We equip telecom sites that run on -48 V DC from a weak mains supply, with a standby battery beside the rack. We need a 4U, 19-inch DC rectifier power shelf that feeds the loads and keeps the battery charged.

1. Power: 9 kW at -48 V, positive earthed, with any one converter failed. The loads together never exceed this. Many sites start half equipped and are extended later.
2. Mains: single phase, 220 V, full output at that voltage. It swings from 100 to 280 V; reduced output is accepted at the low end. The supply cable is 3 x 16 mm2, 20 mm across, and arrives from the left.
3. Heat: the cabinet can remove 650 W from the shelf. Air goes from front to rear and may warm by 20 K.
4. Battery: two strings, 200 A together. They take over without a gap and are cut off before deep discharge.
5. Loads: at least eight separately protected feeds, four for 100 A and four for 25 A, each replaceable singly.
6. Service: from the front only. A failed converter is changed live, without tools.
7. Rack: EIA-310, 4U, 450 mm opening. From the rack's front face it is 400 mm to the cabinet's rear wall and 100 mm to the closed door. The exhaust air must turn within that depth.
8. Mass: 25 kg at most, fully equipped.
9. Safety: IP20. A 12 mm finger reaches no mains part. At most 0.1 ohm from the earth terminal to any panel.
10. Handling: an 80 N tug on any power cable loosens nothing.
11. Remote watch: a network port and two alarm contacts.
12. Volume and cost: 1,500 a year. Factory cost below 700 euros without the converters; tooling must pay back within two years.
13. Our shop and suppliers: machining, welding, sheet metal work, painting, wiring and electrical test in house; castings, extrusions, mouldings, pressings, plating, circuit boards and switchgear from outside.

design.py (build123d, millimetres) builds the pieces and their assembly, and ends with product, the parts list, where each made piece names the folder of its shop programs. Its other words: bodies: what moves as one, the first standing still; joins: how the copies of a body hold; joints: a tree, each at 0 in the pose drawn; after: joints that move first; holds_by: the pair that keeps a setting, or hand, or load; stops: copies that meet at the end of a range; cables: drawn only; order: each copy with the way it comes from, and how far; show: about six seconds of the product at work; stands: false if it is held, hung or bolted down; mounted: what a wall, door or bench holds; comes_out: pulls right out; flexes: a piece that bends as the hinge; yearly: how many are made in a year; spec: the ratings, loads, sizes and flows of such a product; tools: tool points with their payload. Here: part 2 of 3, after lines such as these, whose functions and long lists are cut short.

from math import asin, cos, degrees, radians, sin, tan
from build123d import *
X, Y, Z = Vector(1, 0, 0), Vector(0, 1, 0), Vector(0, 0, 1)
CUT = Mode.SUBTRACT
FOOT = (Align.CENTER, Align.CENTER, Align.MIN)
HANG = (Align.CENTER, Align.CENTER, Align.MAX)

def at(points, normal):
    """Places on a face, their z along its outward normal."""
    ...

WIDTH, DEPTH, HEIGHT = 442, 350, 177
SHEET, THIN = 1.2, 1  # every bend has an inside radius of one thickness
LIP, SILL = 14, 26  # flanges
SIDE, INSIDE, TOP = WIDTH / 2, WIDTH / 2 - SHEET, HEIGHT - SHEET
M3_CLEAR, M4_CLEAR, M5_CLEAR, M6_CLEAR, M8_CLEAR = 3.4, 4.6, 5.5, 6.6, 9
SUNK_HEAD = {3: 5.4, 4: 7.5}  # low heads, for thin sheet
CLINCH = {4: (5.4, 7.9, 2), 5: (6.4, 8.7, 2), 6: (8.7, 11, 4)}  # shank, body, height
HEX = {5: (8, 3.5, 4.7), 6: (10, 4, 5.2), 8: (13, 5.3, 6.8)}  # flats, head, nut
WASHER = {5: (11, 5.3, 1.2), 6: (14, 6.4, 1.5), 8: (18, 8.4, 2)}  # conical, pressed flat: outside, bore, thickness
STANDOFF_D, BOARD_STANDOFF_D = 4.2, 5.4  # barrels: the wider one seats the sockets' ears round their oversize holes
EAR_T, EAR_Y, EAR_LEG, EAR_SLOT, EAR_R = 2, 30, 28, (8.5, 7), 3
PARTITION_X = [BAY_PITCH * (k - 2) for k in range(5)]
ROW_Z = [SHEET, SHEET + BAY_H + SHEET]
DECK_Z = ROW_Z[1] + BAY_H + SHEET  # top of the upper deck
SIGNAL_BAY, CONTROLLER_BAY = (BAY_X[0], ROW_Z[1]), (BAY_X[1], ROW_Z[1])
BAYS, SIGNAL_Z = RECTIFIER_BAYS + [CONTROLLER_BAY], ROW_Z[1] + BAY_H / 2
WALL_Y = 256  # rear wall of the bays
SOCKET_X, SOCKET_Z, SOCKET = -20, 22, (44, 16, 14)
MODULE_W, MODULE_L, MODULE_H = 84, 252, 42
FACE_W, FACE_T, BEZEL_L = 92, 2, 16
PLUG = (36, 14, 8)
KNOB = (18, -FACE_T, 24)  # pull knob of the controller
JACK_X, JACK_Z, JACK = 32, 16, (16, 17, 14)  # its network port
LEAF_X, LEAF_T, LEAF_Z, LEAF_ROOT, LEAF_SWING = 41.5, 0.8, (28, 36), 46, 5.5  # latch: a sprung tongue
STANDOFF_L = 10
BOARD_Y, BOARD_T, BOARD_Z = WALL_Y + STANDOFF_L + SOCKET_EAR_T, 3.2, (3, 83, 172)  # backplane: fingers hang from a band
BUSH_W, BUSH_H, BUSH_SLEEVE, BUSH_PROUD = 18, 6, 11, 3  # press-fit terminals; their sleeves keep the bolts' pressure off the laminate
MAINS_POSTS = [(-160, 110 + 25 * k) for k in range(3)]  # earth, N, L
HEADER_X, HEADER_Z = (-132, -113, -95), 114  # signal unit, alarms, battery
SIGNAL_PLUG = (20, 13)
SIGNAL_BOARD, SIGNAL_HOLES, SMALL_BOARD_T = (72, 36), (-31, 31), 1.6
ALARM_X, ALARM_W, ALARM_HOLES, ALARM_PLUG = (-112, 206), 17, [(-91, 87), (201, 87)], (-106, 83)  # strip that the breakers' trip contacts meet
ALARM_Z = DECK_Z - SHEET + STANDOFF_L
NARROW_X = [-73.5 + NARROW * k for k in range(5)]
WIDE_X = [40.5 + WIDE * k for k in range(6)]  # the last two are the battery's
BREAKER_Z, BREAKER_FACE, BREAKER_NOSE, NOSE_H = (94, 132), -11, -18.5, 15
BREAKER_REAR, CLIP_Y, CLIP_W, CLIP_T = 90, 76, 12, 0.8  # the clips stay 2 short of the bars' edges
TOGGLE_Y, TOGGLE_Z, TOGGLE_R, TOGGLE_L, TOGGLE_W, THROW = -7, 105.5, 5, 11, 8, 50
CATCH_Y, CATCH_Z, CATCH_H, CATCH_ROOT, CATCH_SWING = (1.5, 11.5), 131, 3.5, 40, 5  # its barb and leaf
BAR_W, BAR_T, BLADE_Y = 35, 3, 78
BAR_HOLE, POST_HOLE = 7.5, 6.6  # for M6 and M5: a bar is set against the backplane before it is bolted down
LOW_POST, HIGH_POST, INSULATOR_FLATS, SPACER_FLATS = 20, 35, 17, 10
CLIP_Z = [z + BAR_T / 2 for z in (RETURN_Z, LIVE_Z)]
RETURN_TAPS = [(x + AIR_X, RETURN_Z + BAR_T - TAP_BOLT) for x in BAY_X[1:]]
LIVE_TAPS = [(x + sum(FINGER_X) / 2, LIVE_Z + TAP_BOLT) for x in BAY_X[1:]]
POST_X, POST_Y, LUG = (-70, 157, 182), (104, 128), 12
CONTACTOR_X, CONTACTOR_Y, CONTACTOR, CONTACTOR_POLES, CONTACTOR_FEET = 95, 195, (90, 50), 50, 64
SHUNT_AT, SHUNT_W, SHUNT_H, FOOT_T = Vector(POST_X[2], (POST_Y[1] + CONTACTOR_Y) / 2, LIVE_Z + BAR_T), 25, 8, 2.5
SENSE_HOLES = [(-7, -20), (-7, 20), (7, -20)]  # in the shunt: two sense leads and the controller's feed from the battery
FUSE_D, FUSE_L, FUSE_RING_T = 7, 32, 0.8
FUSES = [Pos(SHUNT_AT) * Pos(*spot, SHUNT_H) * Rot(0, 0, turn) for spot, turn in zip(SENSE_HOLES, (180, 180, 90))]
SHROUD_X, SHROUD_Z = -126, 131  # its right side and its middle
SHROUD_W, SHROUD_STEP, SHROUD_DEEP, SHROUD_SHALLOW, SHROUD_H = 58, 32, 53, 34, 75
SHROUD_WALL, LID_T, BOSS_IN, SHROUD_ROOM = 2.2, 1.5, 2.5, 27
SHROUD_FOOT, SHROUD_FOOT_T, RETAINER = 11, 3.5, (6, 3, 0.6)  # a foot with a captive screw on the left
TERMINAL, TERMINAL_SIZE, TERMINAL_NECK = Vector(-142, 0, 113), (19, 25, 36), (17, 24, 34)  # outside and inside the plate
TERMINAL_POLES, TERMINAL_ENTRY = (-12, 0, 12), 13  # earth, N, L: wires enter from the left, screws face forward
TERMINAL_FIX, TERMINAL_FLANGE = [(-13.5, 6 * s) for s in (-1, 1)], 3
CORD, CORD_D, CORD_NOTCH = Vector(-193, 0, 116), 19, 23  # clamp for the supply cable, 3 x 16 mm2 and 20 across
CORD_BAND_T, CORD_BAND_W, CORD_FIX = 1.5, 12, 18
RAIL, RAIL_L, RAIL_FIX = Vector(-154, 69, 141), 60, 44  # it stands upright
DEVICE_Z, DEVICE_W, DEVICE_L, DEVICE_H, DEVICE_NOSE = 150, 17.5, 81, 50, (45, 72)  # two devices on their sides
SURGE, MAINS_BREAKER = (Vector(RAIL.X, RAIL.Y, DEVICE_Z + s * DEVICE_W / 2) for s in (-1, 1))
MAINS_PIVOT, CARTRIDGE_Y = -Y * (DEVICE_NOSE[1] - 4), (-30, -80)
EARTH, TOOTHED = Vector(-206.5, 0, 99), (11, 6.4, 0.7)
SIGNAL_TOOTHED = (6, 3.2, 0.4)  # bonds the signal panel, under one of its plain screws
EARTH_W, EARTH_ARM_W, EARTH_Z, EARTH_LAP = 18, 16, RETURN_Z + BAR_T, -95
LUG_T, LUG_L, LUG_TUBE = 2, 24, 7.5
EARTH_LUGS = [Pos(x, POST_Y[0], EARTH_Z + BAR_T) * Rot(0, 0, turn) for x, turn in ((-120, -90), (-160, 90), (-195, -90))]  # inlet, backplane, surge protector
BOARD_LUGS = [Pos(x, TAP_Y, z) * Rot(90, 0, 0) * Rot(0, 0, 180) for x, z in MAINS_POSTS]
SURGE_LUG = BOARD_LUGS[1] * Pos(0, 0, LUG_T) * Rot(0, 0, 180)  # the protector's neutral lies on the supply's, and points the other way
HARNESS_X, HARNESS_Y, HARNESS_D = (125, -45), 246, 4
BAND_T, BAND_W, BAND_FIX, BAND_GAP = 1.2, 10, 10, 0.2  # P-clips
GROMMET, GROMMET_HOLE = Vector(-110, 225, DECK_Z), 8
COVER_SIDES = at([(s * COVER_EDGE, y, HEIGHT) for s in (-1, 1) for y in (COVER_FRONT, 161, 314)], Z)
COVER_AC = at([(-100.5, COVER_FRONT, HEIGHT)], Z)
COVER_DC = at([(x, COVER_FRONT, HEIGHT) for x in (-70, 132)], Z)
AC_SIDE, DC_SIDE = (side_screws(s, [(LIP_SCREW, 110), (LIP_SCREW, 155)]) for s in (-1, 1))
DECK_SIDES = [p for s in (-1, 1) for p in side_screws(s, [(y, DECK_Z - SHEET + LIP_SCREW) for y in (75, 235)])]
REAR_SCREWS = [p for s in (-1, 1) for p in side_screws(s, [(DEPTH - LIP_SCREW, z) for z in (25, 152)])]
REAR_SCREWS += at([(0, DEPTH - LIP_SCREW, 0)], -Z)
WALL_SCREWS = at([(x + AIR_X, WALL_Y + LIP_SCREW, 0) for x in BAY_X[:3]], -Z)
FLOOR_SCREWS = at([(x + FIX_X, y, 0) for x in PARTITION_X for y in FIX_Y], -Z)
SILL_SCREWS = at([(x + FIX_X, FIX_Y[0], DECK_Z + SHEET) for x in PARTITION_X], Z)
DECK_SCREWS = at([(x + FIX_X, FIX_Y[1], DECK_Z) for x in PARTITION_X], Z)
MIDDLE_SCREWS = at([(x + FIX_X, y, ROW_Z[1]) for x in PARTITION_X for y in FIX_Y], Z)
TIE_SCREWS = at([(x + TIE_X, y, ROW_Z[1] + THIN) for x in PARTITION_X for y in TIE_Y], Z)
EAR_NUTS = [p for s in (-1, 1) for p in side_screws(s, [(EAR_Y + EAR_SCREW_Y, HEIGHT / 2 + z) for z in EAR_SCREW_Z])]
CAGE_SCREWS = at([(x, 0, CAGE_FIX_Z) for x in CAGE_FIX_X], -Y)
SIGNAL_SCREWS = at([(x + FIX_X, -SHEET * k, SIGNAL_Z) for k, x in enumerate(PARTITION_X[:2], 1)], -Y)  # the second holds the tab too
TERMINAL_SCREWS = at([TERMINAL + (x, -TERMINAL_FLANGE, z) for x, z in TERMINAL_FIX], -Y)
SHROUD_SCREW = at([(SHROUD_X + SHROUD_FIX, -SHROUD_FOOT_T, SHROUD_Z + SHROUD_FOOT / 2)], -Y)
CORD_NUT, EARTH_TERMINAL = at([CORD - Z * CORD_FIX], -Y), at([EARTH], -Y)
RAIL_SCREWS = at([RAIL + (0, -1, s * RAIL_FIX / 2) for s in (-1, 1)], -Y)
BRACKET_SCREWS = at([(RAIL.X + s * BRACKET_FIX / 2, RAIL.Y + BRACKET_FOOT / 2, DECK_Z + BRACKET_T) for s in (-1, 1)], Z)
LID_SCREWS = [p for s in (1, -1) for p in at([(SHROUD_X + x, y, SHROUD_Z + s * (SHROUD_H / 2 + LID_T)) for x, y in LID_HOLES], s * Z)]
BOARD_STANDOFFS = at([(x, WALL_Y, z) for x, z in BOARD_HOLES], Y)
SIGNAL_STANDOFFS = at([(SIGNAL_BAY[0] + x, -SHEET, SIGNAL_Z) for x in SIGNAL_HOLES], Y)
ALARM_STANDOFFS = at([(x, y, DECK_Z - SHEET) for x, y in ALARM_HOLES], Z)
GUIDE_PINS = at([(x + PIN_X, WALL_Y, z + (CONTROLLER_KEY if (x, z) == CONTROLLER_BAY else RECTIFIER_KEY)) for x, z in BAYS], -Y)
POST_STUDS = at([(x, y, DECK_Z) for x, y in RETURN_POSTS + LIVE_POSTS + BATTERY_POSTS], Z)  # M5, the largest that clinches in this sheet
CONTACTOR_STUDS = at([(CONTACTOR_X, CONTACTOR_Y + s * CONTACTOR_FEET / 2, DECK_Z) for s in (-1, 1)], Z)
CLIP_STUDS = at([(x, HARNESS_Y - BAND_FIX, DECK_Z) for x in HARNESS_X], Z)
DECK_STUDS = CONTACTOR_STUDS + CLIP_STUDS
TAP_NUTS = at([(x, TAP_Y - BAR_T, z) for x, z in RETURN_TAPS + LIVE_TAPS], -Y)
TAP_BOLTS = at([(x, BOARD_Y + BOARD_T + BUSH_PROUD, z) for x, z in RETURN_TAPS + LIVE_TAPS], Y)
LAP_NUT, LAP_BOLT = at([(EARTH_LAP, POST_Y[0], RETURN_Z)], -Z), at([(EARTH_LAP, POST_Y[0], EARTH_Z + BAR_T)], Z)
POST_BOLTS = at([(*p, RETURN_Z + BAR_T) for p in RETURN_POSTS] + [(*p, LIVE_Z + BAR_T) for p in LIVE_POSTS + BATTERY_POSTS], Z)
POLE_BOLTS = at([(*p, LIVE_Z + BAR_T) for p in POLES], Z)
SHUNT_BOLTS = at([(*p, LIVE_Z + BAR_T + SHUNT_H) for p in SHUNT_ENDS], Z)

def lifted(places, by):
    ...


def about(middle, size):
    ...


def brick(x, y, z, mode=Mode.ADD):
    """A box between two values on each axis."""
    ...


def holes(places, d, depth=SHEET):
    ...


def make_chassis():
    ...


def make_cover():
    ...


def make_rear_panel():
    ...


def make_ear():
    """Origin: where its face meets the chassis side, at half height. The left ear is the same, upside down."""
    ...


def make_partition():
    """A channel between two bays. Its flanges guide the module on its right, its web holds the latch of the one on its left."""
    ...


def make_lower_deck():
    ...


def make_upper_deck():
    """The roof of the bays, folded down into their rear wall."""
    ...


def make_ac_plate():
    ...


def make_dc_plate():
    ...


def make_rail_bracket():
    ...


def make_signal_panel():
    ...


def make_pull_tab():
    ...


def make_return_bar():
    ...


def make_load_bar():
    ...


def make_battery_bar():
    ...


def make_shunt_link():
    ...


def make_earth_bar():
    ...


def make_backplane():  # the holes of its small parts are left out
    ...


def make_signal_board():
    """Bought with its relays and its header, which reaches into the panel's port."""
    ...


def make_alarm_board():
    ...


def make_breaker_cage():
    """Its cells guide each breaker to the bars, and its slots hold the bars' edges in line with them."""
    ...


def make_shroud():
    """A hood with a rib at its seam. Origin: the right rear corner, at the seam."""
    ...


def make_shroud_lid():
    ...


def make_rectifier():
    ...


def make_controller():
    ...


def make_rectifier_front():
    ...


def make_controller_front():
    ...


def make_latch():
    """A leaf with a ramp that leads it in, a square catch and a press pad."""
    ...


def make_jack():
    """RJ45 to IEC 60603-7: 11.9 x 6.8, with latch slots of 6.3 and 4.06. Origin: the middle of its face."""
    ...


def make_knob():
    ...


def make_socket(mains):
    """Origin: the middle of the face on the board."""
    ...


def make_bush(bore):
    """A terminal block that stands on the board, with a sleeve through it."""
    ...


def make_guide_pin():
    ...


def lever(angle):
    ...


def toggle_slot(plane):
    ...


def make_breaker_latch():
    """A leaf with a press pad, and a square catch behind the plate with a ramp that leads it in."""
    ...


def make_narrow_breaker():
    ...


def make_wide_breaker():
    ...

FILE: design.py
def make_clip():
    """A breaker's contact; its jaws stand closer than the bar is thick. Origin: the floor of its mouth."""
    jaw = [(0, BAR_T / 2 + 0.3), (9, BAR_T / 2 - 0.3), (11.5, BAR_T / 2 + 0.6)]
    with BuildPart() as clip:
        with BuildSketch(Plane.YZ):
            Polygon((-CLIP_T, 0), (0, 0), *jaw, *[(y or -CLIP_T, z + CLIP_T) for y, z in jaw[::-1]], align=None)
            mirror(about=Plane.XZ)
        extrude(amount=CLIP_W / 2, both=True)
    return clip.part

def make_toggle():
    """Drawn on, about its pivot."""
    with BuildPart() as toggle:
        with BuildSketch(Plane.YZ):
            Circle(TOGGLE_R)
            lever(-THROW / 2)
        extrude(amount=TOGGLE_W / 2, both=True)
    return toggle.part


def make_contactor():
    poles = at([(s * CONTACTOR_POLES / 2, 0, HIGH_POST) for s in (-1, 1)], Z)
    with BuildPart() as contactor:
        Box(*CONTACTOR, HIGH_POST - 4, align=FOOT)
        Box(20, CONTACTOR_FEET + 12, FOOT_T, align=FOOT)
        with Locations(poles):
            Cylinder(11, 4, align=HANG)
        holes(poles, 8, 12)
        holes(at([(0, s * CONTACTOR_FEET / 2, FOOT_T) for s in (-1, 1)], Z), M4_CLEAR, FOOT_T)
    return contactor.part


def make_shunt():
    ends = about(0, CONTACTOR_Y - POST_Y[1])
    with BuildPart() as shunt:
        brick(about(0, SHUNT_W - 3), ends, about(SHUNT_H / 2, 3))
        for s, y in zip((-1, 1), ends):
            brick(about(0, SHUNT_W), (y + s * LUG, s * 14), (0, SHUNT_H))
        holes(at([(0, y, SHUNT_H) for y in ends], Z), M8_CLEAR, SHUNT_H)
        holes(at([(*spot, SHUNT_H) for spot in SENSE_HOLES], Z), 4, SHUNT_H - 1)
    return shunt.part


def make_sense_fuse():
    """An in-line fuse on a ring terminal; the wire leaves along +x."""
    with BuildPart() as fuse:
        with BuildSketch():
            Circle(4)
            Rectangle(10, 4, align=(Align.MIN, Align.CENTER))
            Circle(2.15, mode=CUT)
        extrude(amount=FUSE_RING_T)
        with BuildSketch(Plane.YZ.offset(FUSE_L)), Locations((0, FUSE_D / 2)):
            Circle(FUSE_D / 2)
        extrude(amount=6 - FUSE_L)
    return fuse.part


def make_post(flats, height):
    with BuildPart() as post:
        hexagon(flats, height)
        holes(at([(0, 0, height)], Z) + at([(0, 0, 0)], -Z), 5, 9)
    return post.part


def make_terminal():
    """Three poles through the plate. Origin: the middle of its neck, on the plate's face."""
    (wide, out, high), (neck, inside, neck_high) = TERMINAL_SIZE, TERMINAL_NECK
    with BuildPart() as terminal:
        brick(about(0, wide), (-out, 0), about(0, high))
        brick(about(0, neck), (0, inside), about(0, neck_high))
        brick((TERMINAL_FIX[0][0] - 4, 0), (-TERMINAL_FLANGE, 0), about(0, high))
        holes(at([(x, -TERMINAL_FLANGE, z) for x, z in TERMINAL_FIX], -Y), M3_CLEAR, TERMINAL_FLANGE)
        for z in TERMINAL_POLES:
            holes(at([(-wide / 2, -TERMINAL_ENTRY, z)], -X) + at([(neck / 2, TERMINAL_ENTRY, z)], X), 8.4, 15)  # wire entries
            holes(at([(0, -out, z)], -Y) + at([(0, inside, z)], Y), 6.5, 3)  # wells of the clamp screws
    return terminal.part


def make_rail():  # top-hat rail 35 x 7.5 to IEC 60715
    along = about(0, RAIL_L)
    with BuildPart() as rail:
        brick(about(0, 27), (-7.5, 0), along)
        brick(about(0, 35), (-7.5, -6.5), along)
        brick(about(0, 25), (-7.5, -1), along, CUT)
        holes(at([(0, -1, z) for z in about(0, RAIL_FIX)], -Y), M3_CLEAR, 1)
    return rail.part


def rail_device():
    """Origin: on the back of the rail."""
    across = about(0, DEVICE_W)
    brick(about(0, DEVICE_L), (-DEVICE_H, -4), across)
    brick(about(0, 35), (-7.5, -6.5), across, CUT)
    brick(about(0, 32), (-6.5, -4), across, CUT)


def make_mains_breaker():
    with BuildPart() as device:
        rail_device()
        brick(about(0, DEVICE_NOSE[0]), (-DEVICE_NOSE[1], -DEVICE_H), about(0, DEVICE_W))
        toggle_slot(Plane(MAINS_PIVOT, x_dir=Y, z_dir=Z))
    return device.part


def make_surge_base():
    with BuildPart() as device:
        rail_device()
        brick(about(0, DEVICE_NOSE[0]), CARTRIDGE_Y, about(0, DEVICE_W), CUT)
    return device.part


def make_surge_cartridge():
    with BuildPart() as cartridge:  # its blades are left out
        brick(about(0, DEVICE_NOSE[0]), CARTRIDGE_Y, about(0, DEVICE_W - 0.4))
        holes(at([(x, CARTRIDGE_Y[1] + 4, DEVICE_W / 2) for x in about(0, DEVICE_NOSE[0])], Z), 4, DEVICE_W)  # grips
    return cartridge.part

def make_lug():
    with BuildPart() as lug:
        with BuildSketch():
            Circle(6)
            Rectangle(LUG_L - 10, 6.5, align=(Align.MIN, Align.CENTER))
            Circle(3.2, mode=CUT)
        extrude(amount=LUG_T)
        with BuildSketch(Plane.YZ.offset(LUG_L)), Locations((0, LUG_TUBE / 2)):
            Circle(LUG_TUBE / 2)
            Circle(2.75, mode=CUT)
        extrude(amount=-11)
    return lug.part


def make_p_clip(d, t, wide, fix, hole):
    """The wires run along y above the origin; the screw is at +x."""
    loop, bend, end = (d + t) / 2, 1 + t / 2, fix + wide / 2  # loop and bend: to the middle of the band
    centre, upper = loop + t / 2, 1.5 * t + BAND_GAP
    fall = asin((centre - upper - bend) / (loop + bend))
    root = (loop + bend) * cos(fall)
    with BuildPart() as band:
        with BuildLine(Plane.XZ) as path:
            Line((end, t / 2), (0, t / 2))
            CenterArc((0, centre), loop, -90, -270 - degrees(fall))
            CenterArc((root, upper + bend), bend, 180 - degrees(fall), 90 + degrees(fall))
            Line((root, upper), (end, upper))
        with BuildSketch(Plane((end, 0, t / 2), x_dir=Y, z_dir=-X)):
            Rectangle(wide, t)
        sweep(path=path.line)
        holes(at([(fix, 0, 0)], -Z), hole, 2 * t + BAND_GAP)
        fillet(band.edges().filter_by(Axis.Z).group_by(Axis.X)[-1], 0.4 * wide)
    return band.part

def make_grommet():
    with BuildPart() as grommet:
        Cylinder(GROMMET_HOLE / 2, SHEET, align=HANG)  # its groove as the deck spreads it
        with Locations((0, 0, 0), (0, 0, -SHEET - 1.8)):
            Cylinder(6, 1.8, align=FOOT)
        Hole(2.5)
    return grommet.part


# Standard fasteners
def make_sunk_screw(m, length):
    with BuildPart() as screw:
        Cone(m / 2, SUNK_HEAD[m] / 2, (SUNK_HEAD[m] - m) / 2, align=HANG)
        Cylinder(m / 2, length, align=HANG)
        with PolarLocations(0, 2, 0, 180):
            Box(m * 0.9, m / 5, m / 3, align=HANG, mode=CUT)
    return screw.part


def make_pan_screw(m, length, head, high):
    with BuildPart() as screw:
        Cylinder(head / 2, high, align=FOOT)
        fillet(screw.edges().sort_by(Axis.Z)[-1], high / 2)
        Cylinder(m / 2, length, align=HANG)
        with Locations((0, 0, high)), PolarLocations(0, 2, 0, 180):
            Box(m * 0.9, m / 5, high / 2, align=HANG, mode=CUT)
    return screw.part


def hexagon(flats, high):
    with BuildSketch() as section:
        RegularPolygon(flats / 2, 6, major_radius=False)
    extrude(section.sketch, amount=high)


def make_bolt(m, length):
    with BuildPart() as bolt:
        hexagon(*HEX[m][:2])
        Cylinder(m / 2, length, align=HANG)
    return bolt.part


def make_nut(m, flats, high, crown=0):
    with BuildPart() as nut:
        hexagon(flats, high)
        if crown:
            Cylinder(flats / 2 - 0.3, high + crown, align=FOOT)
        Hole(m / 2)
    return nut.part


def make_ring(outer, bore, high):
    with BuildPart() as ring:
        Cylinder(outer / 2, high, align=FOOT)
        if bore:
            Hole(bore / 2)
    return ring.part


def make_board_standoff():
    with BuildPart() as standoff:  # its flush head and undercut are left out
        Cylinder(BOARD_STANDOFF_D / 2, STANDOFF_L, align=FOOT)
        chamfer(standoff.edges().sort_by(Axis.Z)[-1], 0.2)
        Hole(1.5)
    return standoff.part


def make_clinch_nut(m):
    shank, body, high = CLINCH[m]
    with BuildPart() as nut:
        Cylinder(body / 2, high, align=FOOT)
        Cylinder(shank / 2, 0.9, align=HANG)
        Hole(m / 2)
    return nut.part


if __name__ == "__main__":
    partition, ear, lid, socket, toggle = make_partition(), make_ear(), make_shroud_lid(), make_socket(True), make_toggle()
    rectifier, rectifier_front, latch = make_rectifier(), make_rectifier_front(), make_latch()
    narrow, wide, clip, catch, pin = make_narrow_breaker(), make_wide_breaker(), make_clip(), make_breaker_latch(), make_guide_pin()
    high_post, lug, fuse, bush, mains_post = make_post(INSULATOR_FLATS, HIGH_POST), make_lug(), make_sense_fuse(), make_bush(BAR_HOLE), make_bush(6)
    p_clip, cord_clamp = make_p_clip(HARNESS_D, BAND_T, BAND_W, BAND_FIX, M4_CLEAR), make_p_clip(CORD_D, CORD_BAND_T, CORD_BAND_W, CORD_FIX, M5_CLEAR)
    sunk_3, sunk_4, pan_4 = make_sunk_screw(3, 6), make_sunk_screw(4, 8), make_pan_screw(4, 6, 8, 3.1)
    pan_3, long_3, board_screw = (make_pan_screw(3, length, 5.6, 2.4) for length in (6, 8, 12))
    lid_screw, cage_screw = make_pan_screw(2.2, 6.5, 4.2, 1.8), make_pan_screw(2.9, 9.5, 5.5, 2.4)
    post_bolt, bar_bolt, tap_bolt, pole_bolt, shunt_bolt = (make_bolt(*size) for size in ((5, 12), (6, 16), (6, 25), (8, 16), (8, 25)))
    washer, washer_t = {m: make_ring(*size) for m, size in WASHER.items()}, {m: size[2] for m, size in WASHER.items()}
    nut, clinch = {m: make_nut(m, HEX[m][0], HEX[m][2]) for m in (6, 8)}, {m: make_clinch_nut(m) for m in CLINCH}
    lock_nut, retainer, standoff = make_nut(4, 7, 3.2, 1.8), make_ring(*RETAINER), make_ring(STANDOFF_D, 3, STANDOFF_L)
    board_standoff = make_board_standoff()
    stud_4, stud_5, stud_6 = make_ring(4, 0, 10), make_ring(5, 0, 8), make_ring(6, 0, 15)
    bays = [Pos(x, 0, z) for x, z in BAYS]
    seats = [Pos(x + SOCKET_X, BOARD_Y, z + SOCKET_Z) for x, z in BAYS]
    small_screws = lifted(SIGNAL_STANDOFFS + ALARM_STANDOFFS, STANDOFF_L + SMALL_BOARD_T)
    earth_washers = lifted(EARTH_TERMINAL, TOOTHED[2] + HEX[6][2]) + lifted(EARTH_LUGS, LUG_T)
    bar_bolts = LAP_BOLT + lifted([BOARD_LUGS[0], SURGE_LUG, BOARD_LUGS[2]], LUG_T)
    assembly = Compound(children=[
        Pos() * make_chassis(),  # Chassis-1
        Pos() * make_cover(),  # Cover-1
        Pos() * make_rear_panel(),  # Rear panel-1
        Pos(SIDE, EAR_Y, HEIGHT / 2) * ear,  # Ear-1
        Pos(-SIDE, EAR_Y, HEIGHT / 2) * Rot(0, 180, 0) * ear,  # Ear-2
        *[Pos(x, 0, z) * partition for z in ROW_Z for x in PARTITION_X],  # Partition
        Pos() * make_lower_deck(),  # Lower deck-1
        Pos() * make_upper_deck(),  # Upper deck-1
        Pos() * make_ac_plate(),  # AC plate-1
        Pos() * make_dc_plate(),  # DC plate-1
        Pos() * make_breaker_cage(),  # Breaker cage-1
        Pos() * make_rail_bracket(),  # Rail bracket-1
        Pos() * make_signal_panel(),  # Signal panel-1
        Pos() * make_pull_tab(),  # Pull tab-1
        Pos() * make_return_bar(),  # Return busbar-1
        Pos() * make_load_bar(),  # Load busbar-1
        Pos() * make_battery_bar(),  # Battery busbar-1
        Pos() * make_shunt_link(),  # Link busbar-1
        Pos() * make_earth_bar(),  # Earth busbar-1
        Pos(0, BOARD_Y + BOARD_T, 0) * Rot(90, 0, 0) * make_backplane(),  # Backplane-1
        Pos(SIGNAL_BAY[0], STANDOFF_L - SHEET, SIGNAL_Z) * Rot(90, 180, 0) * make_signal_board(),  # Signal board-1
        Pos(0, 0, ALARM_Z) * make_alarm_board(),  # Alarm board-1
        Pos(SHROUD_X, 0, SHROUD_Z) * make_shroud(),  # Shroud-1
        *[Pos(SHROUD_X, 0, SHROUD_Z + z) * lid for z in (SHROUD_H / 2, -SHROUD_H / 2 - LID_T)],  # Shroud lid
        *[bay * rectifier for bay in bays[:-1]],  # Rectifier
        *[bay * rectifier_front for bay in bays[:-1]],  # Rectifier handle
        *[bay * latch for bay in bays[:-1]],  # Rectifier latch
        bays[-1] * make_controller(),  # Controller-1
        bays[-1] * make_controller_front(),  # Controller front-1
        bays[-1] * latch,  # Controller latch-1
        bays[-1] * Pos(KNOB) * Rot(90, 0, 0) * make_knob(),  # Controller knob-1
        bays[-1] * Pos(JACK_X, -FACE_T, JACK_Z) * make_jack(),  # Controller jack-1
        *[seat * socket for seat in seats[:-1]],  # Rectifier socket
        seats[-1] * make_socket(False),  # Controller socket-1
        *[Pos(x, BOARD_Y, z) * Rot(90, 0, 0) * bush for x, z in RETURN_TAPS + LIVE_TAPS],  # Tap bush
        *[Pos(x, BOARD_Y, z) * Rot(90, 0, 0) * mains_post for x, z in MAINS_POSTS],  # Mains post
        *[place * pin for place in GUIDE_PINS],  # Guide pin
        *[Pos(x, 0, 0) * narrow for x in NARROW_X],  # Narrow breaker
        *[Pos(x, TOGGLE_Y, TOGGLE_Z) * toggle for x in NARROW_X],  # Narrow toggle
        *[Pos(x, 0, 0) * catch for x in NARROW_X],  # Narrow latch
        *[Pos(x, CLIP_Y, z) * clip for x in NARROW_X for z in CLIP_Z],  # Narrow clip
        *[Pos(x, 0, 0) * wide for x in WIDE_X],  # Wide breaker
        *[Pos(x, TOGGLE_Y, TOGGLE_Z) * toggle for x in WIDE_X],  # Wide toggle
        *[Pos(x, 0, 0) * catch for x in WIDE_X],  # Wide latch
        *[Pos(x, CLIP_Y, z) * clip for x in WIDE_X for z in CLIP_Z],  # Wide clip
        Pos(CONTACTOR_X, CONTACTOR_Y, DECK_Z) * make_contactor(),  # Contactor-1
        Pos(SHUNT_AT) * make_shunt(),  # Shunt-1
        *[place * fuse for place in FUSES],  # Sense fuse
        POST_STUDS[0] * make_post(SPACER_FLATS, LOW_POST),  # Earth post-1
        POST_STUDS[1] * make_post(INSULATOR_FLATS, LOW_POST),  # Low insulator-1
        *[place * high_post for place in POST_STUDS[2:]],  # High insulator
        Pos(TERMINAL) * make_terminal(),  # Mains terminal-1
        Plane(CORD, x_dir=-Z, z_dir=-Y).location * cord_clamp,  # Cord clamp-1
        Pos(RAIL) * make_rail(),  # DIN rail-1
        Pos(SURGE) * make_surge_base(),  # Surge protector-1
        Pos(SURGE) * make_surge_cartridge(),  # Surge cartridge-1
        Pos(MAINS_BREAKER) * make_mains_breaker(),  # Mains breaker-1
        Pos(MAINS_BREAKER + MAINS_PIVOT) * Rot(0, -90, 0) * toggle,  # Mains toggle-1
        *[place * lug for place in EARTH_LUGS + BOARD_LUGS[:1]],  # Earth lug
        *[place * lug for place in BOARD_LUGS[1:] + [SURGE_LUG]],  # Mains lug
        lifted(EARTH_TERMINAL, -SHEET - BAR_T)[0] * make_ring(6, 0, 25),  # Earth terminal-1
        EARTH_TERMINAL[0] * make_ring(*TOOTHED),  # Toothed washer-1
        *[place * stud_6 for place in lifted(EARTH_LUGS, -BAR_T)],  # Earth stud
        *[place * washer[6] for place in earth_washers],  # Earth washer
        *[place * nut[6] for place in lifted(earth_washers, washer_t[6]) + lifted(EARTH_TERMINAL, TOOTHED[2])],  # Earth nut
        *[Pos(x, HARNESS_Y, DECK_Z) * Rot(0, 0, -90) * p_clip for x in HARNESS_X],  # P-clip
        Pos(GROMMET) * make_grommet(),  # Grommet-1
        *[place * sunk_3 for place in COVER_SIDES + COVER_AC + COVER_DC],  # Cover screw
        *[place * sunk_3 for place in FLOOR_SCREWS + MIDDLE_SCREWS],  # Floor screw
        *[place * pan_3 for place in TIE_SCREWS],  # Tie screw
        *[place * sunk_3 for place in DECK_SCREWS + DECK_SIDES + WALL_SCREWS],  # Deck screw
        *[place * sunk_3 for place in SILL_SCREWS + AC_SIDE + DC_SIDE],  # Plate screw
        *[place * sunk_3 for place in REAR_SCREWS],  # Rear screw
        *[place * sunk_4 for place in lifted(EAR_NUTS, EAR_T)],  # Ear screw
        *[place * Rot(180, 0, 0) * clinch[4] for place in lifted(EAR_NUTS, -SHEET)],  # Ear nut
        *[place * cage_screw for place in CAGE_SCREWS],  # Cage screw
        *[place * pan_3 for place in RAIL_SCREWS + BRACKET_SCREWS],  # Bracket screw
        SIGNAL_SCREWS[0] * make_ring(*SIGNAL_TOOTHED),  # Signal washer-1
        *[place * pan_3 for place in small_screws + lifted(SIGNAL_SCREWS[:1], SIGNAL_TOOTHED[2]) + SIGNAL_SCREWS[1:]],  # Signal screw
        *[place * long_3 for place in TERMINAL_SCREWS],  # Terminal screw
        *[place * board_screw for place in lifted(BOARD_STANDOFFS, BOARD_Y + BOARD_T - WALL_Y)],  # Board screw
        SHROUD_SCREW[0] * long_3,  # Shroud screw-1
        lifted(SHROUD_SCREW, RETAINER[2] - SHROUD_FOOT_T)[0] * retainer,  # Screw retainer-1
        *[place * lid_screw for place in LID_SCREWS],  # Lid screw
        lifted(CORD_NUT, 2 * CORD_BAND_T + BAND_GAP)[0] * make_pan_screw(5, 10, 9.5, 3.7),  # Cord screw-1
        lifted(CORD_NUT, -SHEET)[0] * Rot(180, 0, 0) * clinch[5],  # Cord nut-1
        *[place * pan_4 for place in lifted(FUSES, FUSE_RING_T)],  # Sense screw
        *[place * board_standoff for place in BOARD_STANDOFFS],  # Board standoff
        *[place * standoff for place in SIGNAL_STANDOFFS + ALARM_STANDOFFS],  # Signal standoff
        *[place * stud_5 for place in lifted(POST_STUDS, -SHEET)],  # Post stud
        *[place * stud_4 for place in lifted(DECK_STUDS, -SHEET)],  # Deck stud
        *[place * lock_nut for place in lifted(CONTACTOR_STUDS, FOOT_T) + lifted(CLIP_STUDS, 2 * BAND_T + BAND_GAP)],  # Deck nut
        *[place * clinch[6] for place in LAP_NUT + TAP_NUTS],  # Bar nut
        *[place * washer[6] for place in bar_bolts + TAP_BOLTS],  # Bar washer
        *[place * bar_bolt for place in lifted(bar_bolts, washer_t[6])],  # Bar bolt
        *[place * tap_bolt for place in lifted(TAP_BOLTS, washer_t[6])],  # Tap bolt
        *[place * washer[5] for place in POST_BOLTS],  # Post washer
        *[place * post_bolt for place in lifted(POST_BOLTS, washer_t[5])],  # Post bolt
        *[place * washer[8] for place in POLE_BOLTS + SHUNT_BOLTS],  # Pole washer

        *[place * pole_bolt for place in lifted(POLE_BOLTS, washer_t[8])],  # Pole bolt
        *[place * shunt_bolt for place in lifted(SHUNT_BOLTS, washer_t[8])],  # Shunt bolt
        *[place * nut[8] for place in lifted(SHUNT_BOLTS, -SHUNT_H - BAR_T - HEX[8][2])],  # Shunt nut
    ])


def copies(name, last, first=1):
    return [f"{name}-{k}" for k in range(first, last + 1)]


def made(name, material, finish):
    return {name: {"folder": name.lower().replace(" ", "_"), "material": material, "finish": finish}}


def unit(name, material, finish, grams, **more):
    return {"bought": name, "material": material, "finish": finish, "grams": grams, **more}


def thread(m, start, end, male=False):
    return {"male": male, "d": m, "pitch": {3: 0.5, 4: 0.7, 5: 0.8, 6: 1, 8: 1.25}[m], "from": start, "to": end}


def sunk_screw(m, length, finish):
    return unit(f"undercut flat head screw for sheet metal M{m}x{length}, head {SUNK_HEAD[m]} x {(SUNK_HEAD[m] - m) / 2:.2f} with earthing teeth, cross recess",
                "steel", finish, m * m * length / 130, threads=[thread(m, [0, 0, (m - SUNK_HEAD[m]) / 2], [0, 0, -length], True)])


def post(name, height, material, finish, grams):
    return unit(name, material, finish, grams, threads=[thread(5, [0, 0, 0], [0, 0, 9]), thread(5, [0, 0, height], [0, 0, height - 9])])


def spring_washer(m, grams):
    return unit(f"conical spring washer DIN 6796 M{m}, " + " x ".join(map(str, WASHER[m])), "spring steel", ZINC, grams)


def put(names, way, travel):
    return {"put": [names] if isinstance(names, str) else names, "from": list(way), "travel": travel}

def lower(name, back):
    """A step that lowers a piece so far behind its place, and pushes it forward."""
    return {"put": [name], "path": [[0, back, 0], [0, 0, 100]]}


def drive(name, places, first=1, travel=12):
    """Steps that bring fasteners in along their own axes."""
    ways = {}
    for k, place in enumerate(places, first):
        ways.setdefault(tuple(round(v) for v in place.z_axis.direction), []).append(f"{name}-{k}")
    return [put(names, way, travel) for way, names in ways.items()]


def lug_mouth(place, way=1):
    """Where a wire leaves a lug (1) or enters it (-1)."""
    return (place * Pos(LUG_L, 0, LUG_TUBE / 2)).position, way * place.x_axis.direction


def cable(d, colour, *points):
    return {"d": d, "finish": colour + " plastic", "through": [["shelf", list(point), list(way)] for point, way in points]}


PAINT, ZINC, BLACK, GALVANISED = "#3c3f52 paint", "zinc steel", "black plastic", "galvanised steel DX51D"
RECTIFIER = "rectifier module 220 V AC to 48 V DC, 2 kW, with fan 40 x 28 12 V 8 W 24 CFM 450 Pa, input fuse, sprung latch"
CONTROLLER = "controller module 48 V 5 W with LCD, RS485 and Ethernet, sprung latch"
SMALL_BREAKER, LARGE_BREAKER = (f"1U plug-in circuit breaker 80 V DC {amps} A with busbar clips, trip contact and sprung latch" for amps in (32, 125))
AC_BREAKER = "miniature circuit breaker 230/400 V 80 A 6 kA, one pole, with rail clip"
PROTECTOR = "surge protector 385 V 20 kA, two poles, with plug-in cartridge, alarm contact and rail clip"
LUG_16 = unit("bare ring terminal 16 mm2, M6", "copper, tinned", "tin", 4.9)
MODULES = [(f"rectifier {k}", f"Rectifier-{k}", f"Rectifier handle-{k}", f"Rectifier latch-{k}") for k in range(1, 7)]
MODULES += [("controller", "Controller-1", "Controller front-1", "Controller latch-1", "Controller knob-1", "Controller jack-1")]
BREAKERS = [(x, f"{kind} breaker-{k}", f"{kind} toggle-{k}", f"{kind} latch-{k}", *copies(f"{kind} clip", 2 * k, 2 * k - 1))
            for kind, row in (("Narrow", NARROW_X), ("Wide", WIDE_X)) for k, x in enumerate(row, 1)]
STUDS, EARTH_STUDS = copies("Post stud", 6) + copies("Deck stud", 4), copies("Earth stud", 3)
BOARD_PARTS = copies("Rectifier socket", 6) + ["Controller socket-1"] + copies("Tap bush", 6) + copies("Mains post", 3)
LATCH_SEATS = [2, 3, 4, 5, 9, 10, 8]  # the partition to the right of each module

# Where the wires end: inside the mains terminal, at the two ends of the rail's devices, and at the backplane's headers
PE_IN, N_IN, L_IN = (TERMINAL + (TERMINAL_NECK[0] / 2, TERMINAL_ENTRY, z) for z in TERMINAL_POLES)
LEFT_END, RIGHT_END = (Vector(x, -30, 0) for x in about(0, DEVICE_L))
SIGNAL_END, ALARM_END, BATTERY_END = (Vector(x, BOARD_Y, HEADER_Z) for x in HEADER_X)
WIRE_X, WIRE_Y, DROP = -210, 225, Vector(150, 224, 112)  # mains runs back along the left side; the battery harness drops beside the contactor
LOOP, LOOP_R = Vector(SIGNAL_BAY[0], 140, SIGNAL_Z - 12), 16  # slack in the signal bay: the unit comes out far enough to be unplugged
SENSE_WIRES = [("red", ((CONTACTOR_X + CONTACTOR[0] / 2, CONTACTOR_Y + y, DROP.Z), X)) for y in (20, 16)]  # coil
SENSE_WIRES += [(colour, ((place * Pos(FUSE_L, 0, FUSE_D / 2)).position, place.x_axis.direction), (DROP + (2 * k, -16, 35), Y))
                for k, (colour, place) in enumerate(zip(("white", "white", "blue"), FUSES), 2)]

product = {
    "name": "4U DC rectifier power shelf",
    "yearly": 1500,
    "pieces": {
        **made("Chassis", GALVANISED, PAINT), **made("Cover", GALVANISED, PAINT), **made("Rear panel", GALVANISED, PAINT),
        **made("Ear", GALVANISED, PAINT), **made("AC plate", GALVANISED, PAINT), **made("DC plate", GALVANISED, PAINT),
        **made("Signal panel", GALVANISED, PAINT), **made("Pull tab", GALVANISED, ZINC), **made("Rail bracket", GALVANISED, ZINC),
        **made("Partition", GALVANISED, ZINC), **made("Lower deck", GALVANISED, ZINC), **made("Upper deck", GALVANISED, ZINC),
        **made("Return busbar", "copper", "tin"), **made("Load busbar", "copper", "tin"), **made("Earth busbar", "copper", "tin"),
        **made("Battery busbar", "copper", "tin"), **made("Link busbar", "copper", "tin"),
        **made("Backplane", "FR4", "green plastic"), **made("Alarm board", "FR4", "green plastic"),
        "Signal board": unit("signal board with two alarm relays 48 V, one changeover contact each, and a plug header, 8 ways at 3.81", "FR4", "green plastic", 16),
        **made("Shroud", "PC-ABS V0", "#26272e plastic"), **made("Shroud lid", "PC V0", "#26272e plastic"), **made("Breaker cage", "PC V0", BLACK),
        # Case, handle and latch are one bought module, with one fan.
        "Rectifier": unit(RECTIFIER, "steel", ZINC, 1080),
        "Rectifier handle": unit(RECTIFIER, "PC-ABS V0", "#2b2e30 plastic", 45),
        "Rectifier latch": unit(RECTIFIER, "stainless spring steel 301", "blackened steel", 3, flexible=True),
        "Controller": unit(CONTROLLER, "steel", ZINC, 400),
        "Controller front": unit(CONTROLLER, "PC-ABS V0", "#2b2e30 plastic", 45),
        "Controller latch": unit(CONTROLLER, "stainless spring steel 301", "blackened steel", 3, flexible=True),
        "Controller knob": unit(CONTROLLER, "steel", "chrome", 3), "Controller jack": unit(CONTROLLER, "brass", "nickel", 3),
        "Rectifier socket": unit("blind-mate power socket 300 V 16 A AC, 60 A DC, earth first, press-fit, with bushed ears", "PBT-GF30 V0", BLACK, 20),
        "Controller socket": unit("blind-mate signal socket, 16 ways, press-fit, with bushed ears", "PBT-GF30 V0", BLACK, 12),
        "Tap bush": unit("press-fit power terminal 200 A, 18 x 18, with through sleeve for M6", "brass", "tin", 16),
        "Mains post": unit("press-fit power terminal 200 A, 18 x 18, tapped M6", "brass", "tin", 18,
                           threads=[thread(6, [0, 0, BUSH_H], [0, 0, -BOARD_T - BUSH_PROUD])]),
        "Guide pin": unit("self-clinching guide pin 4 x 20 with shoulder and knurled shank", "stainless steel", "stainless steel", 2),
        "Narrow breaker": unit(SMALL_BREAKER, "PA6-GF30 V0", BLACK, 90), "Narrow toggle": unit(SMALL_BREAKER, "PA6 V0", BLACK, 1),
        "Wide breaker": unit(LARGE_BREAKER, "PA6-GF30 V0", BLACK, 135), "Wide toggle": unit(LARGE_BREAKER, "PA6 V0", BLACK, 1),
        "Narrow latch": unit(SMALL_BREAKER, "stainless spring steel 301", "blackened steel", 3, flexible=True),
        "Wide latch": unit(LARGE_BREAKER, "stainless spring steel 301", "blackened steel", 3, flexible=True),
        "Narrow clip": unit(SMALL_BREAKER, "phosphor bronze", "silver", 2, flexible=True),
        "Wide clip": unit(LARGE_BREAKER, "phosphor bronze", "silver", 2, flexible=True),
        "Contactor": unit("latching contactor 400 A, coil 48 V", "PBT-GF30 V0", BLACK, 330,
                          threads=[thread(8, [x, 0, HIGH_POST], [x, 0, HIGH_POST - 12]) for x in about(0, CONTACTOR_POLES)]),
        "Shunt": unit("current shunt 400 A 25 mV", "brass", "brass", 120, threads=[thread(4, [*spot, SHUNT_H], [*spot, 1]) for spot in SENSE_HOLES]),
        "Sense fuse": unit("in-line fuse 1 A 125 V DC, ceramic, sleeved, on a ring terminal M4", "PA6 V0", BLACK, 3),
        "Earth post": post("hexagon brass spacer M5 x 20", LOW_POST, "brass", "nickel", 10),  # it bonds the deck to the earthed return
        "Low insulator": post("standoff insulator M5 x 20", LOW_POST, "polyester V0", "red plastic", 10),
        "High insulator": post("standoff insulator M5 x 35", HIGH_POST, "polyester V0", "red plastic", 16),
        "Mains terminal": unit("feed-through terminal block, three poles, 16 mm2, 600 V 85 A, finger-safe", "PA6 V0", "grey plastic", 75),
        "Cord clamp": unit("P-clip 19 mm, band 12 wide, vinyl-dipped steel, M5", "steel", BLACK, 10),
        "DIN rail": unit(f"top-hat rail 35 x 7.5, {RAIL_L} long", "steel", ZINC, 21),
        "Surge protector": unit(PROTECTOR, "PA6 V0", "light grey plastic", 55), "Surge cartridge": unit(PROTECTOR, "PA6 V0", "light grey plastic", 60),
        "Mains breaker": unit(AC_BREAKER, "PA6 V0", "light grey plastic", 120), "Mains toggle": unit(AC_BREAKER, "PA6 V0", BLACK, 1),
        "Earth lug": LUG_16, "Mains lug": LUG_16,
        "P-clip": unit("nylon P-clip 4 mm, 10 wide, M4, black", "PA6", BLACK, 0.5, flexible=True),
        "Grommet": unit("rubber grommet for an 8 mm hole, 8 x 5, 1 mm panel", "rubber", "black rubber", 0.3),
        "Earth terminal": {"bought": "STUD M6x25"}, "Earth stud": {"bought": "STUD M6x15"}, "Earth nut": {"bought": "ISO4032 M6"},
        "Earth washer": spring_washer(6, 1.4), "Toothed washer": unit("serrated lock washer DIN 6798 A M6", "spring steel", ZINC, 0.4),
        "Signal washer": unit("serrated lock washer DIN 6798 A M3", "spring steel", ZINC, 0.06),
        "Cover screw": sunk_screw(3, 6, "chrome"), "Ear screw": sunk_screw(4, 8, ZINC),
        **{name + " screw": sunk_screw(3, 6, ZINC) for name in ("Floor", "Deck", "Plate", "Rear")},
        **{name + " screw": {"bought": "ISO7045 M3x6"} for name in ("Tie", "Bracket", "Signal")},
        "Terminal screw": {"bought": "ISO7045 M3x8"}, "Board screw": {"bought": "ISO7045 M3x12"}, "Sense screw": {"bought": "ISO7045 M4x6"},
        "Shroud screw": {"bought": "ISO7045 M3x8", "finish": "blackened steel"}, "Screw retainer": unit("nylon retaining washer for M3", "PA6", "white plastic", 0.02),
        "Cage screw": {"bought": "TAPPING 2.9x9.5", "finish": "blackened steel"}, "Lid screw": {"bought": "TAPPING 2.2x6.5"},
        "Cord screw": {"bought": "ISO7045 M5x10"}, "Cord nut": {"bought": "CLINCH M5"}, "Ear nut": {"bought": "CLINCH M4"}, "Bar nut": {"bought": "CLINCH M6"},
        "Board standoff": unit(f"self-clinching standoff M3 x {STANDOFF_L}, barrel {BOARD_STANDOFF_D}, through thread, steel", "zinc steel", ZINC, 1.2,
                               threads=[thread(3, [0, 0, STANDOFF_L], [0, 0, 0])]),
        "Signal standoff": {"bought": "STANDOFF M3x10"},
        "Post stud": {"bought": "STUD M5x8"}, "Deck stud": {"bought": "STUD M4x10"}, "Deck nut": {"bought": "ISO10511 M4"},
        "Post washer": spring_washer(5, 0.7), "Post bolt": {"bought": "ISO4017 M5x12"},
        "Bar washer": spring_washer(6, 1.4), "Bar bolt": {"bought": "ISO4017 M6x16"}, "Tap bolt": {"bought": "ISO4017 M6x25"},
        "Pole washer": spring_washer(8, 3.1), "Pole bolt": {"bought": "ISO4017 M8x16"}, "Shunt bolt": {"bought": "ISO4017 M8x25"}, "Shunt nut": {"bought": "ISO4032 M8"},
    },
    "bodies": {
        "shelf": ["Chassis-1"],
        **{name: [case, front, *more] for name, case, front, _, *more in MODULES},
        **{name + " latch": [leaf] for name, _, _, leaf, *_ in MODULES},
        **{body.lower(): [body, *clips] for _, body, _, _, *clips in BREAKERS},
        **{part.lower(): [part] for _, _, toggle, leaf, *_ in BREAKERS for part in (toggle, leaf)},
        "mains toggle": ["Mains toggle-1"],
    },
    "joins": [
        *[[name, "Chassis-1", "press"] for name in copies("Ear nut", 8)],
        *[[name, "Upper deck-1", "press"] for name in copies("Board standoff", 14) + copies("Signal standoff", 4, 3) + copies("Guide pin", 7) + STUDS],
        *[[name, "Signal panel-1", "press"] for name in copies("Signal standoff", 2)], ["Cord nut-1", "AC plate-1", "press"],
        *[[name, "Return busbar-1", "press"] for name in copies("Bar nut", 4)], *[[name, "Load busbar-1", "press"] for name in copies("Bar nut", 7, 5)],
        *[[name, "Earth busbar-1", "press"] for name in EARTH_STUDS + ["Earth terminal-1"]],
        *[[name, "Backplane-1", "press"] for name in BOARD_PARTS],
        ["Screw retainer-1", "Shroud screw-1", "press"],
        ["Surge protector-1", "DIN rail-1", "clamp"], ["Mains breaker-1", "DIN rail-1", "clamp"],
    ],
    "joints": [
        *[{"name": name, "type": "slide", "on": "shelf", "moves": name, "at": [x, 0, z + MODULE_H / 2], "axis": [0, -1, 0],
           "range": [0, MODULE_L + PLUG[1]], "comes_out": True, "after": {name + " latch": LEAF_SWING}} for (name, *_), (x, z) in zip(MODULES, BAYS)],
        *[{"name": body.lower(), "type": "slide", "on": "shelf", "moves": body.lower(), "at": [x, 0, sum(BREAKER_Z) / 2], "axis": [0, -1, 0],
           "range": [0, BREAKER_REAR], "comes_out": True, "after": {leaf.lower(): CATCH_SWING}} for x, body, _, leaf, *_ in BREAKERS],
        *[{"name": name + " latch", "type": "hinge", "on": name, "moves": name + " latch", "at": [x + LEAF_X - LEAF_T, LEAF_ROOT, z + sum(LEAF_Z) / 2],
           "axis": [0, 0, -1], "range": [0, LEAF_SWING], "flexes": leaf} for (name, _, _, leaf, *_), (x, z) in zip(MODULES, BAYS)],
        *[{"name": leaf.lower(), "type": "hinge", "on": body.lower(), "moves": leaf.lower(), "at": [x, CATCH_ROOT, CATCH_Z - LEAF_T],
           "axis": [1, 0, 0], "range": [0, CATCH_SWING], "flexes": leaf} for x, body, _, leaf, *_ in BREAKERS],
        *[{"name": toggle.lower(), "type": "hinge", "on": body.lower(), "moves": toggle.lower(), "at": [x, TOGGLE_Y, TOGGLE_Z], "axis": [1, 0, 0],
           "range": [0, THROW], "holds_by": [toggle, body]} for x, body, toggle, *_ in BREAKERS],
        {"name": "mains toggle", "type": "hinge", "on": "shelf", "moves": "mains toggle", "at": list(MAINS_BREAKER + MAINS_PIVOT), "axis": [0, 0, 1],
         "range": [0, THROW], "holds_by": ["Mains toggle-1", "Mains breaker-1"]},
    ],
    "stops": [
        *[{"joint": name, "at": 0, "between": [front, f"Partition-{k}"]} for (name, _, front, *_), k in zip(MODULES, LATCH_SEATS)],
        *[{"joint": name + " latch", "at": end, "between": [leaf, front]} for name, _, front, leaf, *_ in MODULES for end in (0, LEAF_SWING)],
        *[{"joint": body.lower(), "at": 0, "between": [body, "DC plate-1"]} for _, body, *_ in BREAKERS],
        *[{"joint": leaf.lower(), "at": end, "between": [leaf, body]} for _, body, _, leaf, *_ in BREAKERS for end in (0, CATCH_SWING)],
        *[{"joint": toggle.lower(), "at": end, "between": [toggle, body]} for _, body, toggle, *_ in BREAKERS for end in (0, THROW)],
        *[{"joint": "mains toggle", "at": end, "between": ["Mains toggle-1", "Mains breaker-1"]} for end in (0, THROW)],
    ],
    "cables": [
        # L and N, 16 mm2: terminal, breaker, backplane
        cable(7.5, "brown", (L_IN, X), (L_IN + (41, 13, 17), (0, 0.6, 0.8)), (MAINS_BREAKER + RIGHT_END, -X)),
        cable(7.5, "brown", (MAINS_BREAKER + LEFT_END, -X), *[((WIRE_X, y, MAINS_POSTS[2][1]), Y) for y in (RAIL.Y, WIRE_Y)], lug_mouth(BOARD_LUGS[2], -1)),
        cable(7.5, "blue", (N_IN, X), (N_IN + (30, 32, 4), Y), ((-125, POST_Y[0], 137), (-0.7, 0.7, 0)), ((WIRE_X, WIRE_Y, MAINS_POSTS[1][1]), Y), lug_mouth(BOARD_LUGS[1], -1)),
        # surge protector: L from behind the breaker, 6 mm2; N from the backplane's post, 16 mm2
        cable(5, "brown", (MAINS_BREAKER + LEFT_END - Y * 4, -X), (MAINS_BREAKER + LEFT_END + (-13, -9, -9), -Z), (SURGE + LEFT_END - Y * 14, X)),
        cable(7.5, "blue", (SURGE + RIGHT_END, X), (SURGE + RIGHT_END + (19, 22, 10), Y), ((HEADER_X[1], WIRE_Y, MAINS_POSTS[1][1]), Y), lug_mouth(SURGE_LUG, -1)),
        # earth, 16 mm2
        cable(7.5, "green", (PE_IN, X), (PE_IN + (19, 27, 3), Y), lug_mouth(EARTH_LUGS[0], -1)),
        cable(7.5, "green", lug_mouth(EARTH_LUGS[1]), ((WIRE_X, WIRE_Y, MAINS_POSTS[0][1]), Y), lug_mouth(BOARD_LUGS[0], -1)),
        cable(7.5, "green", (SURGE + LEFT_END, -X), (SURGE + LEFT_END + (-15, 16, -12), (0, 0.8, -0.6)), lug_mouth(EARTH_LUGS[2], -1)),
        # signal unit; the plug at the backplane is fitted after the cable is threaded
        cable(4, "grey", ((SIGNAL_BAY[0] - SIGNAL_PLUG[0], STANDOFF_L - SHEET + SMALL_BOARD_T, SIGNAL_Z + SIGNAL_PLUG[1]), Y),
              *[(LOOP + Vector(x, y) * LOOP_R, way) for x, y, way in ((-2, 0, Y), (-1, 1, X), (0, 0, -Y), (1, -1, X), (2, 0, Y))],
              ((GROMMET.X, GROMMET.Y - 30, LOOP.Z), Y), (GROMMET - Z * 4, Z), (GROMMET + Z * 4, Z), (SIGNAL_END, Y)),
        # alarms, two cores each: the breakers' strip and the surge protector
        cable(3, "grey", ((*ALARM_PLUG, ALARM_Z + SMALL_BOARD_T), Z), ((EARTH_LAP, POST_Y[0], 126), Y), (ALARM_END - X * 2, Y)),
        cable(3, "grey", (SURGE + RIGHT_END + Y * 18, X), ((EARTH_LAP + 4, POST_Y[0], SURGE.Z), Y), (ALARM_END + X * 2, Y)),
        # contactor coil, and the three fused leads from the shunt
        *[cable(1.5, colour, *start, (DROP + X * 2 * k, -Z),
                *[((x, HARNESS_Y + 1.2 * cos(radians(72 * k)), DECK_Z + BAND_T + HARNESS_D / 2 + 1.2 * sin(radians(72 * k))), -X)
                  for middle in HARNESS_X for x in about(middle, -2 * BAND_W)],
                (BATTERY_END + X * 2 * (k - 2), Y)) for k, (colour, *start) in enumerate(SENSE_WIRES)],
    ],
    "order": [
        put("Chassis-1", Z, 0),
        put(copies("Ear nut", 4), X, 10), put(copies("Ear nut", 8, 5), -X, 10),
        put(copies("Partition", 5), Z, HEIGHT), *drive("Floor screw", FLOOR_SCREWS),
        put("Lower deck-1", Z, HEIGHT), *drive("Floor screw", MIDDLE_SCREWS, 11, HEIGHT),
        put(copies("Partition", 10, 6), Z, HEIGHT), *drive("Tie screw", TIE_SCREWS, 1, HEIGHT),
        {"group": "deck", "steps": [put("Upper deck-1", Z, 0), put(STUDS + copies("Signal standoff", 4, 3), -Z, 18),
                                    put(copies("Board standoff", 14), -Y, 20), put(copies("Guide pin", 7), -Y, 10), put("Grommet-1", Z, 10)]},
        put("@deck", Y, DEPTH), *drive("Deck screw", DECK_SCREWS + DECK_SIDES + WALL_SCREWS),
        {"group": "inlet", "steps": [put("AC plate-1", Z, 0), put("Cord nut-1", Y, 10), put("Mains terminal-1", -Y, 30), *drive("Terminal screw", TERMINAL_SCREWS)]},
        put("@inlet", -Y, 40), put("DC plate-1", -Y, 40), *drive("Plate screw", SILL_SCREWS + AC_SIDE + DC_SIDE),
        lower("Breaker cage-1", LIP), *drive("Cage screw", CAGE_SCREWS), lower("Alarm board-1", 8), put(copies("Signal screw", 4, 3), Z, 12),
